**Background**

Structured-cabling installers need an unloaded 24-port patch panel for keystone jacks, with support for the cables behind it. They fit only the jacks a job calls for, and change single jacks later from the rear aisle. Cables hanging from their jacks work loose, and tightly packed links disturb one another.

**Goals**

- 24 ports, with at least 22 mm between the centres of neighbouring jacks.
- Each jack goes in and out from behind without disturbing its neighbours.
- A plug pushed in with 50 N for a moment neither drives the jack out nor moves it back more than 3 mm.
- Each cable of 5 to 7.5 mm is held at least 80 mm behind the front, pressed in by thumb with under 25 N. Other cables can be tied.
- The cable support carries 30 N of cable with under 5 mm of sag, and stays on under a 50 N backward tug.
- The cable support fits and comes off by hand, with under 50 N at a time.

**Constraints**

- Rack: EIA-310, 19 inch, one unit. Front 482.6 x 44 mm, M6 fixings on 465.1 x 31.75 mm, 450 mm clear between posts. The rack supplies the screws.
- Jacks: nose 14.5 x 16 mm, flush with the front. A fixed rib below and a sprung latch above catch on two edges 19.4 mm apart and 1.6 mm thick, whose fronts lie 8.6 mm behind the panel's front. The rib goes in first, then the jack is swung level.
- Depth: at most 130 mm, and 35 mm with the cable support off.
- Mass: at most 700 g without jacks.
- Indoors, 0 to 50 °C. Any plastic is rated V-0.
- Sites may bond the panel to earth with an M4 screw.
- 30,000 a year, at a works cost of at most 7 euros, assembled.

**Design reasoning**

Positions are in millimetres: x from the panel's centre, y back from its front, z up from its bottom edge.

## What the panel has to carry

Three loads matter.

- A plug pushes one jack back with 50 N. The worst place for the face is mid-span, between screws 465.1 mm apart.
- Cables weigh 30 N, far behind the rack's posts, so they load the panel mostly as a couple.
- Hands load the parts that snap, both in the works and on site.

## Fitting 24 jacks into one unit

**1. Two staggered rows.** A single row has at most 450 / 24 = 18.75 mm per port, short of the 22 mm asked. Two rows with ports stacked in pairs need 2 x 19.4 = 38.8 mm for the jacks' catches. That leaves about 2 mm between the flanges for three catch edges. So odd ports stand high and even ports low, at 17.4 mm pitch and 18 mm offset. Neighbours are then √(17.4² + 18²) = 25 mm apart.

**2. Sills at 21.8 and 3.8 mm.** The lower windows start 1.55 mm above the end of the bottom bend, one sheet thickness clear. The upper jacks' top catch edge lies at z 41.3, which leaves the latch 1.2 mm under the top flange. Each window is 14.9 x 16.5 mm, for a nose of 14.5 x 16.

## A thin face that resists a plug

**3. Folded steel, 1.5 mm DC01.** A flat strip with both ends clamped would bow 50 x 465³ / (192 x 210,000 x 12.4) = 10 mm. Flanges 9.2 mm deep raise the section, at a window and a flange slot, to about 400 mm⁴. Even with the ends free to turn, the bow is 50 x 465³ / (48 x 210,000 x 400) = 1.2 mm. A plastic face of the same section would be some 90 times softer.

**4. A progressive die.** At 30,000 a year it makes the windows, slots and folds in one pass, which serves the cost limit. It asks for one thickness, one inside bend radius (0.75 mm), and openings about a thickness clear of the bends. Black powder coat follows.

## Catching the jacks without screws

**5. One moulding behind the steel.** A second steel sheet could give the catch edges, but would need spacers and fixings, and would not guide the jack. Twenty-four separate inserts mean 24 handling steps. One holder in PC-ABS V0 does the work of all. PA6 would grow by a millimetre or more over 420 mm as it takes up moisture.

**6. Catch bars and lead-in.** The holder's back plate is 1.6 mm thick, with openings 14.9 x 19.4 mm whose fronts lie at y 8.6. Over the upper ports only 1.05 mm of plate remains, so a rim behind the flange backs the outer bars. At the front of each port a lintel 2 mm deep has a ramp that leads the nose into the window. Crossed ribs stiffen the blind cells.

**7. Hook, then click.** Twelve rigid barbs hook into the bottom flange and seven on leaves click into the top. Each leaf is 1.15 mm thick, held at both ends across 16.9 mm, and gives way by 0.6 mm. Its strain is 12 x 1.15 x 0.6 / 16.9² = 2.9%, about the limit for one fitting, so to be tested. The catch faces stand 0.5 mm before the slots' rear edges, so that they click in despite paint and scatter. The price is that the holder can float by that much.

**8. One slot locates.** The slot at port 13 is 3.4 mm long for a 3 mm barb; the others are at least 10 mm. Over 30 °C the plastic moves about 0.36 mm against the steel at port 1. Close slots everywhere, with 0.2 mm a side, would jam.

## Holding cables far behind the rack

**9. A sprung bar, not a tray.** A 1.5 mm steel tray of 440 x 83 mm, just deep enough to hold cables from 80 to 92 mm back, weighs 430 g. With about 280 g of frame and the jack holder it passes 700 g. A screwed bar needs tools and loose parts. Instead, a U of S235 rod springs its out-turned tips into the frame's side walls.

**10. Rod of 6.5 mm.** Take the rod alone, with 30 N along its 433 mm cross member. The cross member sags 1.7 mm and the arms 0.13 mm, under 2 mm together. A 5 mm rod would sag 5.3 mm. To get its square-cut tip past the fork's round root, one arm is squeezed in 8.9 mm while the other stays sprung by 1 mm. That takes about 45 N at the tip and 45 x 90 / 27 = 150 MPa. An 8 mm rod would need over 100 N.

**11. A hole and a fork on each side.** The tip stands in a 6.8 mm hole at y 12, and the arm in a fork at y 28 to 29.5. The fork holds the arm both up and down, so pulling out a cable lifts the bar only by its play, about 3 mm at the clips. Each arm carries 15 N at y 102. That puts 15 x 90 / 16.75 = 81 N down on the fork and 66 N up on the hole. The side wall hangs from the top flange, and a tenon ties its foot into the bottom flange, so both flanges take the couple.

**12. Clips moulded round the rod.** A separate rail would need fixings against rolling and sliding. Moulded round both bends of the rod, it can do neither, and an assembly step goes. PA6 V0 suits fingers that bend at each use.

**13. One clip for the cable range.** The seat is 9 mm across, so a 7.5 mm cable is not crushed. The throat is about 4.2 mm in the middle, to keep a 5 mm cable, and 6.6 mm at the clip's ends, to let thick ones start. Fingers taper from 1.2 to 1 mm. Behind each seat a tongue takes a cable tie.

## Making

- **Frame:** progressive die, then powder coat with the earth hole masked.
- **Jack holder:** injection moulded, drawn along the ports, with drafted walls.
- **Support rod:** four bends in one plane, inside radius half a diameter; tips cut and bevelled; zinc plated.
- **Clip rail:** injection moulded with the plated rod as insert. Pins that hold the rod leave four notches.
- **Bought parts:** none in the panel. Rack screws, jacks and the M4 earth screw with its nut and washer come from the site.

## Assembly

1. Bring the holder from behind, tilted 15 degrees, and hook its bottom barbs.
2. Swing its top in until seven barbs click.
3. Squeeze the cable bar's arms, one after the other, past the forks, and let the tips into their holes.
4. On site: put in the earth screw if asked, screw the panel to the rack, fit the jacks and press in the cables.

## Check against the brief

- **Rack fit:** met. 449 mm at the widest behind the ears, only 0.5 mm a side.
- **Ports and spacing:** met, 24 at 25 mm.
- **Jack fit and exchange:** catch sizes met. Swinging in is to be tested with several makes, since the nose is estimated to clear the ramp by only 0.05 mm; any that rubs calls for a higher ramp. Exchange between fitted neighbours belongs in that test: a finger has 34.8 - 14.5 = 20.3 mm between two upper jacks.
- **50 N push:** to be tested. Face, holder and play together give about 2.4 mm at mid-span. The catch bars at the end ports are estimated at 50 to 55 MPa, close to the plastic's yield of about 60. At 50 °C the yield is lower, so even a momentary push isn't shown to be safe there, and a lasting load is ruled out. Deeper rims or a stronger grade must be worked out before release.
- **Cables held 80 mm back:** met, from 96 mm.
- **Cable range and thumb force:** to be tested; estimated at 12 N for a 7 mm cable and 18 N for 7.9 mm. Tie tongues are provided.
- **Sag:** met by calculation: about 2 mm in the rod, and at most 1530 x 12 / (81,000 x 49.5) x 102 = 0.5 mm from twist in the ears, against 5 mm.
- **50 N tug:** to be tested. The bar is estimated to let go at 70 to 90 N, the price of fitting by hand.
- **Hand fitting under 50 N:** missed by calculation. One arm at a time takes about 45 N at its tip, but 45 x 90 / 70 = 58 N where fingers press 20 mm behind it. Both arms together need over 80 N. The fork's root must be cut square, which brings the 58 N down to 45 N or more, and the tips shortened for some margin; then it is to be tested.
- **Depth:** met, 116 mm, and 29.5 mm without the bar.
- **Mass:** met, specified at 596 g.
- **V-0:** both plastics are specified so, but the grades, not yet named, must hold the rating at their thinnest, about 0.8 mm in the fingers and 0.6 mm at the front edges of the holder's leaves.
- **0 to 50 °C:** the long slots free the barbs, but the jacks' fit isn't shown. At port 1 the 0.36 mm takes nearly all of the 0.4 mm that a jack has between holder and window. Scatter must be added up, and the windows widened if it doesn't fit; snaps to be tested at both ends.
- **Earth bonding:** met, a bare 4.5 mm hole in the left wall. The screw needs a nut, and a head under 2.5 mm high, since the rack's post stands that close outside the wall.
- **Works cost at 30,000 a year:** not costed, so the 7 euros stay open. The die, the single holder, the moulded-on rail and the absence of fasteners serve it, but material, tooling, machine time and assembly are still to be priced.

design.py (build123d, millimetres) builds the pieces and their assembly, and ends with product, the parts list, where each made piece names the folder of its shop programs. Its other words: bodies: what moves as one, the first standing still; joins: how the copies of a body hold; order: each copy with the way it comes from, and how far; show: about six seconds of the product at work; stands: false if it is held, hung or bolted down; mounted: what a wall, door or bench holds; limbs: a latch, tab or flap that bends as part of its piece; carries: the load of its use; yearly: how many are made in a year; spec: the ratings, loads, sizes and flows of such a product; turn: leaves its place by turning; tools: tool points with their payload.

FILE: design.py
"""24-port staggered keystone patch panel, 1U, unloaded, with a detachable cable bar."""
from math import atan2, degrees, hypot

from build123d import *


# Ports: odd numbers in the upper row, even numbers in the lower
PORTS, PITCH = 24, 17.4
WINDOW_W, WINDOW_H = 14.9, 16.5  # keystone standard: holds the jack's nose, 14.5 x 16, flush with the face
UPPER_SILL = 21.8
LOWER_SILL = 3.8
PORT_X = {n: (n - (PORTS + 1) / 2) * PITCH for n in range(1, PORTS + 1)}
SILL = {n: UPPER_SILL if n % 2 else LOWER_SILL for n in PORT_X}

# Frame
WIDTH, HEIGHT, SHEET, EAR_R = 482.6, 44, 1.5, 1.5  # EIA-310 rack, 19 inch, 1U
RACK_X, RACK_Z, RACK_SLOT = 465.1, 31.75, (12, 7.5)  # EIA-310 hole spacing, for M6
BEND_R, CORNER_R, HOLE_R = 0.75, 0.75, 0.3  # inside the bends; corners of the blank and of its openings
FLANGE_D, SIDE_X, SIDE_FRONT, SIDE_D = 9.2, 221, 4, 20
WING_X, WING_R = 210.5, 5  # both flanges widen here to carry the side wall
SIDE_FOOT, TENON_FRONT, TENON_BACK = 2.3, 7, 18  # the side wall ends in a tenon, over which the bottom flange is folded
FOOT_X, MORTISE_W, MORTISE_L = 224.5, 1.7, 11.1  # the end of that flange, and its slot for the tenon
MORTISE_LEAD = 2.5  # the slot is wider at the front, where the tenon enters first, and draws it into line
MORTISE = [(SIDE_X + (SHEET + i * width) / 2, (TENON_FRONT + TENON_BACK + j * MORTISE_L) / 2)
           for i, j, width in ((-1, -1, MORTISE_LEAD), (1, -1, MORTISE_LEAD), (1, 1, MORTISE_W), (-1, 1, MORTISE_W))]
TAIL_D, TAIL_TOP, GUSSET_Y, GUSSET_TOP, GUSSET_R = 29.5, 18, 24.5, 27, 3  # the wall's tail carries the lip
LIP_X, FORK_H, FORK_R = 211.5, 6.8, 1.2  # the lip is a fork, open inward, that holds the rod's arm up and down
TIP_HOLE = 6.8
EARTH_HOLE, EARTH_Y, EARTH_Z = 4.5, 14.5, 25  # in the left wall, bare of paint, for an M4 earth screw and toothed washer
TOP_SNAPS = (2, 4, 8, 12, 16, 20, 24)  # ports under the top flange's slots
BOTTOM_SNAPS = tuple(range(1, PORTS, 2))  # ports over the bottom flange's slots
SNAP_L, SNAP_END_L, SNAP_FRONT, SNAP_BACK = 10, 13, 3.8, 6.6
DATUM_PORT, DATUM_L = 13, 3.4  # this short slot places the holder along the face
FOLD, FLANGE_X = BEND_R + SHEET, SIDE_X - BEND_R

# Support rod
ROD_D, ROD_R, ROD_Z, ROD_Y, ARM_X = 6.5, 6.5, 11.5, 102, 216.5
HEEL_X, SPRUNG = 214.5, 1  # the arms toe in to their tips, and each is sprung in by this much when fitted
TIP_Y, TIP_X, TIP_BEVEL = 12, 223.8, 0.8  # the tips stay inside the 450 between the rack's posts
ROD_PATH = [(-TIP_X, TIP_Y), (-HEEL_X, TIP_Y), (-ARM_X, ROD_Y), (ARM_X, ROD_Y), (HEEL_X, TIP_Y), (TIP_X, TIP_Y)]
# the arm bears outward on the fork's root and down on its lower prong; the tip bears on the top of its hole
FORK_X = HEEL_X + (ARM_X - HEEL_X) * (TAIL_D - TIP_Y) / (ROD_Y - TIP_Y) + ROD_D / 2
FORK_Z, HOLE_Z = ROD_Z + (FORK_H - ROD_D) / 2, ROD_Z - (TIP_HOLE - ROD_D) / 2

# Both mouldings
DRAFT, WALL = 0.5, 1.5

# Jack holder: its bottom barbs are hooked into their slots, then its top is swung in until the top barbs click
HOLDER_PLAY, CELL_R = 0.15, 0.7  # fit between the flanges, and corners of the cells
LEAD_IN, LEAD_L = 0.45, 3.2  # lets its front edges swing past the flanges
PORT_W, PORT_R, HAUNCH_R, NOSE_PLAY = WINDOW_W, 0.5, 1.2, 0.1  # the jack's floor lies just over the window's sill
CATCH_Y, CATCH_T, CATCH_GAP, POCKET = 8.6, 1.6, 19.4, 1.3  # keystone standard: bars for the jack's latch and rib
TOP_BAR_R, BOTTOM_BAR_R, BAR_SPAN = 2, 3, 15  # the outer bars are rounded into the walls, beside the latch and below the rib
LINTEL_D, RAMP_H = 2, 1.1  # a lintel stands a window's height over each floor; its ramp leads the jack's nose in
LINTEL_TOP, PAD_H = CATCH_GAP - HAUNCH_R, 3  # behind its ends, pads draft the side walls toward the rear
RIM_L, RIM_H, RIM_FRONT, RIM_BACK, RIM_GAP = 418, 43.8, 9.3, 11.7, 13  # the rims back the outer catch bars
RIB_T = 1.4  # crossed ribs keep each blind cell from twisting
LEAF_T, LEAF_BACK, LEAF_ROOM = 1.15, 6.6, 1.2  # each top barb stands on a leaf, fast at both ends, with room to bend in
BARB_L, BARB_H, BARB_FRONT, BARB_LAND, BARB_PLAY = 3, 0.75, 3, 0.3, 0.5  # the play lets each barb click into its painted slot
FLOOR = {n: z + NOSE_PLAY for n, z in SILL.items()}
CELL_W = 2 * PITCH - PORT_W - 2 * WALL
HOLDER_L, HOLDER_H = 2 * (PORT_X[PORTS] + WALL) + CELL_W, HEIGHT - 2 * (SHEET + HOLDER_PLAY)
HOLDER_TOP, BARB_Y = (HEIGHT + HOLDER_H) / 2, SNAP_BACK - BARB_PLAY

# Clip rail, moulded round the rod: high and low clips alternate like the ports
RAIL_X, RAIL_Y, RAIL_D, RAIL_BOTTOM, RAIL_TOP = 222.5, 96, 12, 6.5, 16.5
ELBOW_L, ELBOW_W, ELBOW_R = 12, 11, 11.5
SEAT_R, HIGH_SEAT, LOW_SEAT = 4.5, 24.5, 21.5
KNEE, NOSE, TIP, WAIST = 5.3, (0.9, 8.9), (6.6, 12.5), (4.5, 9)  # a finger's inner face and its back, from the seat's centre
ROOT_T, KNEE_T, TIP_T, ROOT_DROP = 1.2, 1, 1.2, 3  # it tapers, to bend evenly as a cable of up to 8 passes
KNEE_R, NOSE_R, TIP_R, VALLEY_R = 2, 2, 0.4, 1.5
MOUTH_W, MOUTH_L, MOUTH_ANGLE = 6.6, 4, 20  # the throat at a clip's ends; between them it closes to 4.2, for thin cables
TIE_W, TIE_L, TIE_STEP, TIE_RIM, TIE_R = 8, 8, 1, 1.4, 2  # tongue for a cable tie, a step below and behind each seat
TIE_END, TIE_WALL = 2.5, 1.2  # its downturned end, and its walls
NOTCH_PORTS, NOTCH_W, NOTCH_D = (3, 9, 16, 22), 5.5, 4  # left by the pins that hold the rod in the mould
NOTCH_FOOT, STRAP_W = 9, 3  # the front wall runs on under each notch, and a strap passes under the rod between two clips
SEAT = {n: HIGH_SEAT if n % 2 else LOW_SEAT for n in PORT_X}
RAIL_BACK, ELBOW_Y = RAIL_Y + RAIL_D, RAIL_Y - ELBOW_L
STANDING = (Align.CENTER, Align.MIN)


def front(y):
    """Sketch plane seen from the front (x, z); its normal points forward."""
    return Plane.XZ.offset(-y)


def drafted(section, y, to_y, angle=DRAFT):
    """A front section drawn from y to to_y, narrowing as it goes."""
    neutral = Plane((0, y, 0), z_dir=(0, to_y - y, 0))
    prisms = [extrude(front(y) * face, abs(to_y - y), neutral.z_dir, mode=Mode.PRIVATE) for face in section.faces()]
    return [p.solid().draft(p.faces().sort_by(Axis.Y)[1:-1], neutral, angle) for p in prisms]


def snap_slot(n):
    """Middle and length of the slot in port n's column."""
    if n == PORTS:
        return PORT_X[n] + (SNAP_END_L - SNAP_L) / 2, SNAP_END_L
    return PORT_X[n], DATUM_L if n == DATUM_PORT else SNAP_L


def bend_section(turn, centre):
    """A right-angled bend in the sheet, in the quadrant that starts at the angle turn."""
    with BuildSketch() as section, Locations(centre):
        Circle(FOLD)
        Circle(BEND_R, mode=Mode.SUBTRACT)
        Rectangle(FOLD, FOLD, rotation=turn, align=Align.MIN, mode=Mode.INTERSECT)
    return section.sketch


def make_frame():
    with BuildPart() as frame:
        # right half of the face, with its ear
        with BuildSketch(front(SHEET)) as face:
            Polygon((0, FOLD), (FOOT_X, FOLD), (FOOT_X, 0), (WIDTH / 2, 0), (WIDTH / 2, HEIGHT),
                    (FLANGE_X, HEIGHT), (FLANGE_X, HEIGHT - FOLD), (0, HEIGHT - FOLD), align=None)
            fillet(face.vertices().group_by(Axis.X)[-1], EAR_R)
            with Locations((RACK_X / 2, HEIGHT / 2)), GridLocations(0, RACK_Z, 1, 2):
                SlotOverall(*RACK_SLOT, mode=Mode.SUBTRACT)
        extrude(amount=SHEET)
        # bottom and top flange, each with its wing
        for turn, centre, z, end, corner in (180, FOLD, 0, FOOT_X, CORNER_R), (90, HEIGHT - FOLD, HEIGHT - SHEET, FLANGE_X, 0):
            with BuildSketch(Plane.YZ):
                add(bend_section(turn, (FOLD, centre)))
            extrude(amount=end)
            with BuildSketch(Plane.XY.offset(z)):
                with BuildLine():
                    FilletPolyline((0, FOLD), (end, FOLD), (end, SIDE_D), (WING_X, SIDE_D), (WING_X, FLANGE_D), (0, FLANGE_D),
                                   radius=(0, 0, corner, WING_R, CORNER_R, 0), close=True)
                make_face()
            extrude(amount=SHEET)
        with BuildSketch():
            Polygon(MORTISE, align=None)
        extrude(amount=SHEET, mode=Mode.SUBTRACT)
        # side wall, folded down from the top flange
        with BuildSketch(front(SIDE_D)):
            add(bend_section(0, (FLANGE_X, HEIGHT - FOLD)))
        extrude(amount=SIDE_D - SIDE_FRONT)
        with BuildSketch(Plane.YZ.offset(SIDE_X)):
            with BuildLine():
                FilletPolyline((SIDE_FRONT, HEIGHT - FOLD), (SIDE_FRONT, SIDE_FOOT), (TENON_FRONT, SIDE_FOOT), (TENON_FRONT, 0),
                               (TENON_BACK, 0), (TENON_BACK, SIDE_FOOT), (TAIL_D - FOLD, SIDE_FOOT), (TAIL_D - FOLD, TAIL_TOP),
                               (GUSSET_Y, TAIL_TOP), (SIDE_D, GUSSET_TOP), (SIDE_D, HEIGHT - FOLD),
                               radius=(0, *[CORNER_R] * 5, 0, 0, GUSSET_R, GUSSET_R, 0), close=True)
            make_face()
            with Locations((TIP_Y, HOLE_Z)):
                Circle(TIP_HOLE / 2, mode=Mode.SUBTRACT)
        extrude(amount=SHEET)
        # lip with its fork
        with BuildSketch(Plane.XY.offset(SIDE_FOOT)):
            add(bend_section(0, (FLANGE_X, TAIL_D - FOLD)))
        extrude(amount=TAIL_TOP - SIDE_FOOT)
        with BuildSketch(front(TAIL_D)) as lip:
            with Locations((LIP_X, SIDE_FOOT)):
                Rectangle(FLANGE_X - LIP_X, TAIL_TOP - SIDE_FOOT, align=Align.MIN)
            with Locations((LIP_X, FORK_Z)):
                RectangleRounded(2 * (FORK_X - LIP_X), FORK_H, ROD_D / 2, mode=Mode.SUBTRACT)
            fillet(lip.vertices().group_by(Axis.X)[0], FORK_R)
        extrude(amount=SHEET)
        mirror(about=Plane.YZ)
        # earth hole
        with BuildSketch(Plane.YZ.offset(-SIDE_X)), Locations((EARTH_Y, EARTH_Z)):
            Circle(EARTH_HOLE / 2)
        extrude(amount=-SHEET, mode=Mode.SUBTRACT)
        # windows
        with BuildSketch(front(SHEET)), Locations([(x, SILL[n]) for n, x in PORT_X.items()]):
            RectangleRounded(WINDOW_W, WINDOW_H, HOLE_R, align=STANDING)
        extrude(amount=SHEET, mode=Mode.SUBTRACT)
        # slots for the holder's barbs
        for z, ports in (HEIGHT - SHEET, TOP_SNAPS), (0, BOTTOM_SNAPS):
            with BuildSketch(Plane.XY.offset(z)):
                for x, length in map(snap_slot, ports):
                    with Locations((x, SNAP_FRONT)):
                        RectangleRounded(length, SNAP_BACK - SNAP_FRONT, HOLE_R, align=STANDING)
            extrude(amount=SHEET, mode=Mode.SUBTRACT)
    return frame.part


def column_cells(n):
    """Width, floor and ceiling of port n, which is open toward its flange, and of the blind cell in its column."""
    floor, ceiling = FLOOR[n] - POCKET, FLOOR[n] + CATCH_GAP + POCKET
    if n % 2:
        return (PORT_W, floor, HEIGHT), (CELL_W, HEIGHT - HOLDER_TOP + WALL, floor - WALL)
    return (PORT_W, 0, ceiling), (CELL_W, ceiling + WALL, HOLDER_TOP - (LEAF_T if n in TOP_SNAPS else WALL))


def barb_place(n):
    """Seen from the front: the foot of the barb in port n's column; the bottom ones are turned half round."""
    return Location((PORT_X[n], HEIGHT - HOLDER_TOP), 180) if n % 2 else Location((PORT_X[n], HOLDER_TOP))


def leaf_rooms():
    """The room behind each leaf, which parts it from the back plate."""
    with BuildSketch() as rooms, Locations([barb_place(n) for n in TOP_SNAPS]), Locations((0, -LEAF_T - LEAF_ROOM)):
        RectangleRounded(RIM_GAP, 2 * (LEAF_T + LEAF_ROOM), CELL_R, align=STANDING)
    return extrude(front(LEAF_BACK) * rooms.sketch, LEAF_BACK - CATCH_Y - CATCH_T)


def lintel_band(width):
    """A band through the depth of a port, from the lintel's top down over its pads."""
    with BuildSketch() as band, Locations((0, LINTEL_TOP - PAD_H)):
        Rectangle(width, PAD_H, align=STANDING)
    return drafted(band.sketch, CATCH_Y, SHEET)


def ramp_room():
    """The room under and behind a lintel, whose steel leaves through the port."""
    with BuildPart() as room:
        add(lintel_band(PORT_W))
        with BuildSketch(Plane.YZ.shift_origin((0, SHEET, 0))):
            Polygon((0, WINDOW_H), (LINTEL_D, WINDOW_H + RAMP_H), (LINTEL_D, LINTEL_TOP), (0, LINTEL_TOP), align=None)
        extrude(amount=PORT_W / 2, both=True, mode=Mode.SUBTRACT)
    return room.part


def bar_roots(port, radius, z, to_z):
    """The rounds between the front of a catch bar and the walls of its port, from z to to_z over the port's floor."""
    with BuildPart() as roots:
        with BuildSketch(Plane.XY.offset(z)), Locations((0, CATCH_Y - radius)):
            Rectangle(PORT_W + WALL, radius, align=STANDING)
            SlotOverall(BAR_SPAN, 2 * radius, mode=Mode.SUBTRACT)
        extrude(amount=to_z - z)
        add(drafted(port, CATCH_Y, SHEET, -DRAFT), mode=Mode.SUBTRACT)
    return roots.part


def make_jack_holder():
    snaps, rooms = TOP_SNAPS + BOTTOM_SNAPS, leaf_rooms()
    with BuildSketch() as outline, Locations((0, HEIGHT / 2)):
        Rectangle(HOLDER_L, HOLDER_H)
    with BuildSketch() as cells:
        for n, x in PORT_X.items():
            for width, floor, ceiling in column_cells(n):
                with Locations((x, floor)):
                    RectangleRounded(width, ceiling - floor, CELL_R, align=STANDING)
    with BuildSketch() as ribs:
        for n, x in PORT_X.items():
            _, floor, ceiling = column_cells(n)[1]
            ceiling -= LEAF_ROOM + RIB_T if n in TOP_SNAPS else 0
            with Locations((x, (floor + ceiling) / 2)):
                for hand in 1, -1:
                    Rectangle(hypot(CELL_W, ceiling - floor) + RIB_T, RIB_T, rotation=hand * degrees(atan2(ceiling - floor, CELL_W)))
    with BuildSketch() as port:
        Rectangle(PORT_W, CATCH_GAP, align=STANDING)
        fillet(port.vertices().group_by(Axis.Y)[0], PORT_R)
        fillet(port.vertices().group_by(Axis.Y)[-1], HAUNCH_R)
    upper = bar_roots(port.sketch, TOP_BAR_R, LINTEL_TOP, HEIGHT - UPPER_SILL)
    lower = bar_roots(port.sketch, BOTTOM_BAR_R, -LOWER_SILL, -POCKET)
    with BuildPart() as cores:
        add(drafted(cells.sketch - ribs.sketch, CATCH_Y, SHEET, -DRAFT))
        add([Pos(x, 0, FLOOR[n]) * (upper if n % 2 else lower) for n, x in PORT_X.items()], mode=Mode.SUBTRACT)
    with BuildPart() as barb:
        with BuildSketch(Plane.YZ):
            Polygon((-LEAD_IN, -BARB_FRONT), (-LEAD_IN, -BARB_Y), (BARB_H, -BARB_Y), (BARB_H, BARB_LAND - BARB_Y), align=None)
        extrude(amount=BARB_L / 2, both=True)
    with BuildPart() as lintel:
        add(lintel_band(CELL_W))
        add(ramp_room(), mode=Mode.SUBTRACT)
    with BuildPart() as holder:
        # walls
        add(drafted(outline.sketch, CATCH_Y, SHEET))
        nose = holder.faces().sort_by(Axis.Y)[0]
        chamfer(nose.edges().filter_by(Axis.X), LEAD_IN, LEAD_L, reference=nose)
        add(cores.part, mode=Mode.SUBTRACT)
        # back plate with the catch bars
        with BuildSketch(front(CATCH_Y)):
            add(outline.sketch)
            with Locations([(x, FLOOR[n]) for n, x in PORT_X.items()]):
                add(port.sketch, mode=Mode.SUBTRACT)
        extrude(amount=-CATCH_T)
        add(rooms, mode=Mode.SUBTRACT)
        # lintels
        add([Pos(x, 0, FLOOR[n]) * lintel.part for n, x in PORT_X.items()])
        # rims behind the flanges, with a gap at each barb
        with BuildSketch(front(RIM_FRONT)):
            with Locations((0, HEIGHT / 2)):
                Rectangle(RIM_L, RIM_H)
            add(outline.sketch, mode=Mode.SUBTRACT)
            for n in snaps:
                x, length = snap_slot(n)
                with Locations((x, 0 if n % 2 else HEIGHT)):
                    Rectangle(length + RIM_GAP - SNAP_L, HEIGHT - HOLDER_H, mode=Mode.SUBTRACT)
        extrude(amount=RIM_FRONT - RIM_BACK)
        add([front(0) * barb_place(n) * barb.part for n in snaps])
    return holder.part


def make_support_rod():
    with BuildPart() as rod:
        with BuildLine(Plane.XY.offset(ROD_Z)) as path:
            FilletPolyline(ROD_PATH, radius=ROD_R)
        with BuildSketch(Plane.YZ.offset(-TIP_X)), Locations((TIP_Y, ROD_Z)):
            Circle(ROD_D / 2)
        sweep(path=path.line)
        # a bevel leads each tip past the fork and along the side wall
        with BuildSketch(), Locations([(x, TIP_Y - ROD_D / 2) for x in (-TIP_X, TIP_X)]):
            RegularPolygon(TIP_BEVEL, 4)
        extrude(amount=RAIL_TOP, mode=Mode.SUBTRACT)
    return rod.part


def clip_mouth(seat):
    """The wedge by which a clip's throat widens toward its front."""
    with BuildPart() as mouth:
        with BuildSketch(Plane.XY.offset(seat + KNEE)), Locations((0, RAIL_Y)):
            Trapezoid(MOUTH_W, MOUTH_L, 90 - MOUTH_ANGLE, align=STANDING)
        extrude(amount=TIP[1] - KNEE)
    return mouth.part


def cable_clip(seat):
    """A round seat between two fingers, and the tongue behind it."""
    inner = [Vector(x, seat + z) for x, z in ((SEAT_R, 0), (SEAT_R, KNEE), NOSE, TIP)]
    _, knee, nose, tip = inner
    back, foot = SEAT_R + ROOT_T, RAIL_TOP - TIP_R
    outer = [tip + (tip - nose).normalized().rotate(Axis.Z, -90) * TIP_T, Vector(WAIST[0], seat + WAIST[1]), knee + Vector(KNEE_T, 0),
             Vector(back, seat - ROOT_DROP), Vector(back + VALLEY_R, foot), Vector(0, foot)]
    with BuildSketch() as fingers:
        with BuildLine():
            FilletPolyline(inner + outer, radius=(KNEE_R, NOSE_R, TIP_R, TIP_R, TIP_R, KNEE_R, VALLEY_R, 0))
            mirror(about=Plane.YZ)
            CenterArc((0, seat), SEAT_R, 180, 180)
        make_face()
    with BuildSketch() as tongue:
        Rectangle(TIE_W, seat - SEAT_R - TIE_STEP + TIE_RIM, align=STANDING)
    with BuildSketch() as cradle, Locations((0, seat - TIE_STEP)):
        Circle(SEAT_R)
    mouth = clip_mouth(seat)
    with BuildPart() as clip:
        add(drafted(tongue.sketch, RAIL_BACK, RAIL_BACK + TIE_L))
        fillet(clip.edges().filter_by(Axis.X).group_by(Axis.Y)[-1].sort_by(Axis.Z)[-1], TIE_R)
        add(drafted(cradle.sketch, RAIL_BACK, RAIL_BACK + TIE_L, -DRAFT), mode=Mode.SUBTRACT)
        add(drafted(fingers.sketch, RAIL_Y, RAIL_BACK))
        add([mouth, mouth.mirror(front(ROD_Y))], mode=Mode.SUBTRACT)
    return clip.part


def tongue_cores(n):
    """Each tongue is cored from behind; under a high clip the core runs on over the rod."""
    ceiling, cores = SEAT[n] - SEAT_R - TIE_STEP - TIE_WALL, []
    steps = [(ROD_Z + TIE_WALL, RAIL_BACK - WALL)]
    if SEAT[n] == HIGH_SEAT:
        steps.append((ROD_Z + ROD_D / 2 + TIE_WALL, RAIL_Y + (NOTCH_D if n in NOTCH_PORTS else 0) + WALL))
    for floor, end in steps:
        with BuildSketch(mode=Mode.PRIVATE) as section, Locations((PORT_X[n], floor)):
            RectangleRounded(TIE_W - 2 * TIE_WALL, ceiling - floor, TIP_R, align=STANDING)
        cores += drafted(section.sketch, RAIL_BACK + TIE_L, end)
    return cores


def rail_hollows():
    """All that is cored from below: a pocket under each clip, and the gap where its tie passes."""
    pockets = (RAIL_Y + WALL, PITCH - STRAP_W, RAIL_D - 2 * WALL), (RAIL_BACK, TIE_W + 2 * WALL, TIE_L - TIE_END)
    with BuildPart() as hollows:
        with BuildSketch(Plane.XY.offset(RAIL_BOTTOM)):
            for y, width, length in pockets:
                with Locations([(x, y) for x in PORT_X.values()]):
                    Rectangle(width, length, align=STANDING)
        extrude(amount=ROD_Z - RAIL_BOTTOM, taper=DRAFT)
    return hollows.part


def rail_notches():
    """The notches through which the rod shows."""
    with BuildSketch() as notches:
        for n in NOTCH_PORTS:
            with Locations((PORT_X[n], NOTCH_FOOT)):
                Rectangle(NOTCH_W, SEAT[n] - NOTCH_FOOT, align=STANDING)
    return drafted(notches.sketch, RAIL_Y, RAIL_Y + NOTCH_D)

def make_clip_rail():
    clips = {seat: cable_clip(seat) for seat in (HIGH_SEAT, LOW_SEAT)}
    cores = [core for n in PORT_X for core in tongue_cores(n)]
    hollows, notches, rod = rail_hollows(), rail_notches(), make_support_rod()
    with BuildSketch() as beam:
        Rectangle(2 * RAIL_X, RAIL_TOP, align=STANDING)
    with BuildSketch() as elbows, GridLocations(2 * RAIL_X - ELBOW_W, 0, 2, 1):
        Rectangle(ELBOW_W, RAIL_TOP, align=STANDING)
    with BuildPart() as rail:
        add(drafted(beam.sketch, RAIL_Y, RAIL_BACK))
        corners = rail.faces().sort_by(Axis.Y)[-1].edges().sort_by(Axis.X)
        fillet([corners[0], corners[-1]], ELBOW_R)
        add(drafted(elbows.sketch, RAIL_Y, ELBOW_Y))
        add([clips[SEAT[n]].moved(Pos(x, 0)) for n, x in PORT_X.items()])
        split(bisect_by=Plane.XY.offset(RAIL_BOTTOM))
        add([hollows, *cores], mode=Mode.SUBTRACT)
        add(notches, mode=Mode.SUBTRACT)
        add(rod, mode=Mode.SUBTRACT)
    return rail.part


if __name__ == "__main__":
    assembly = Compound(children=[
        Location() * make_frame(),  # Frame-1
        Location() * make_jack_holder(),  # Jack holder-1
        Location() * make_support_rod(),  # Support rod-1
        Location() * make_clip_rail(),  # Clip rail-1
    ])

# The fingers spread to pass a cable of 8
SPREAD = 11
FINGERS = {n: [{"name": f"clip {n} {side}", "of": "Clip rail-1", "axis": [0, hand, 0], "range": [0, SPREAD],
                "at": [x + hand * (SEAT_R + ROOT_T / 2), ROD_Y, SEAT[n] - 1],
                "box": [[x + min(0, hand * PITCH / 2), RAIL_Y - 1, SEAT[n] - 1],
                        [x + max(0, hand * PITCH / 2), RAIL_BACK + 1, SEAT[n] + TIP[1] + 1]]}
               for side, hand in (("left", -1), ("right", 1))] for n, x in PORT_X.items()}

product = {
    "name": "24-port staggered keystone patch panel, 1U",
    "yearly": 30000,
    "pieces": {
        "Frame": {"folder": "frame", "material": "steel DC01", "finish": "black paint"},  # the paint is a powder coat
        "Jack holder": {"folder": "jack_holder", "material": "PC-ABS V0", "finish": "black plastic"},
        "Support rod": {"folder": "support_rod", "material": "mild steel S235", "finish": "zinc steel"},
        "Clip rail": {"folder": "clip_rail", "material": "PA6 V0", "finish": "black plastic"},
    },
    "bodies": {"panel": ["Frame-1", "Jack holder-1", "Support rod-1", "Clip rail-1"]},
    "joins": [
        ["Jack holder-1", "Frame-1", "snap"],
        ["Clip rail-1", "Support rod-1", "overmould"],
        # the arms are squeezed past the forks and spring out into them, and their tips into the side walls
        ["Support rod-1", "Frame-1", "snap"],
    ],
    "limbs": [finger for pair in FINGERS.values() for finger in pair],
    "order": [
        {"put": ["Frame-1"]},
        {"put": ["Jack holder-1"], "turn": {"at": [0, FLANGE_D, SHEET], "axis": [-1, 0, 0], "angle": 15}, "from": [0, 1, 0], "travel": 40},
        {"group": "cable bar", "steps": [{"put": ["Support rod-1"]}, {"put": ["Clip rail-1"], "from": [0, 0, 1], "travel": 20}]},
        {"put": ["@cable bar"], "from": [0, 1, 0], "travel": 30},
    ],
    "show": [{"move": {finger["name"]: angle for n in PORT_X if SEAT[n] == seat for finger in FINGERS[n]}, "seconds": seconds}
             for seat in (HIGH_SEAT, LOW_SEAT) for angle, seconds in ((SPREAD, 2), (0, 1))],
    "carries": [{"on": ["Clip rail-1"], "newtons": 30}],
    "stands": False,
    "mounted": ["Frame-1"],
    "spec": {
        "size": [WIDTH, RAIL_BACK + TIE_L, HEIGHT],
        "grams": 596,
        "loads": [{"on": "Jack holder-1", "newtons": newtons, "way": [0, 1, 0], "at": [PORT_X[13], CATCH_Y, FLOOR[13] + z]}
                  for newtons, z in ((50, -POCKET / 2), (25, CATCH_GAP + POCKET / 2))],
        "mates": [["Frame-1", "rack 19 1U"], ["Jack holder-1", "keystone hole"]],
        "swap": {"pull": [0, -1, 0], "grip": "Frame-1", "tools": True},  # the four screws belong to the rack
    },
}
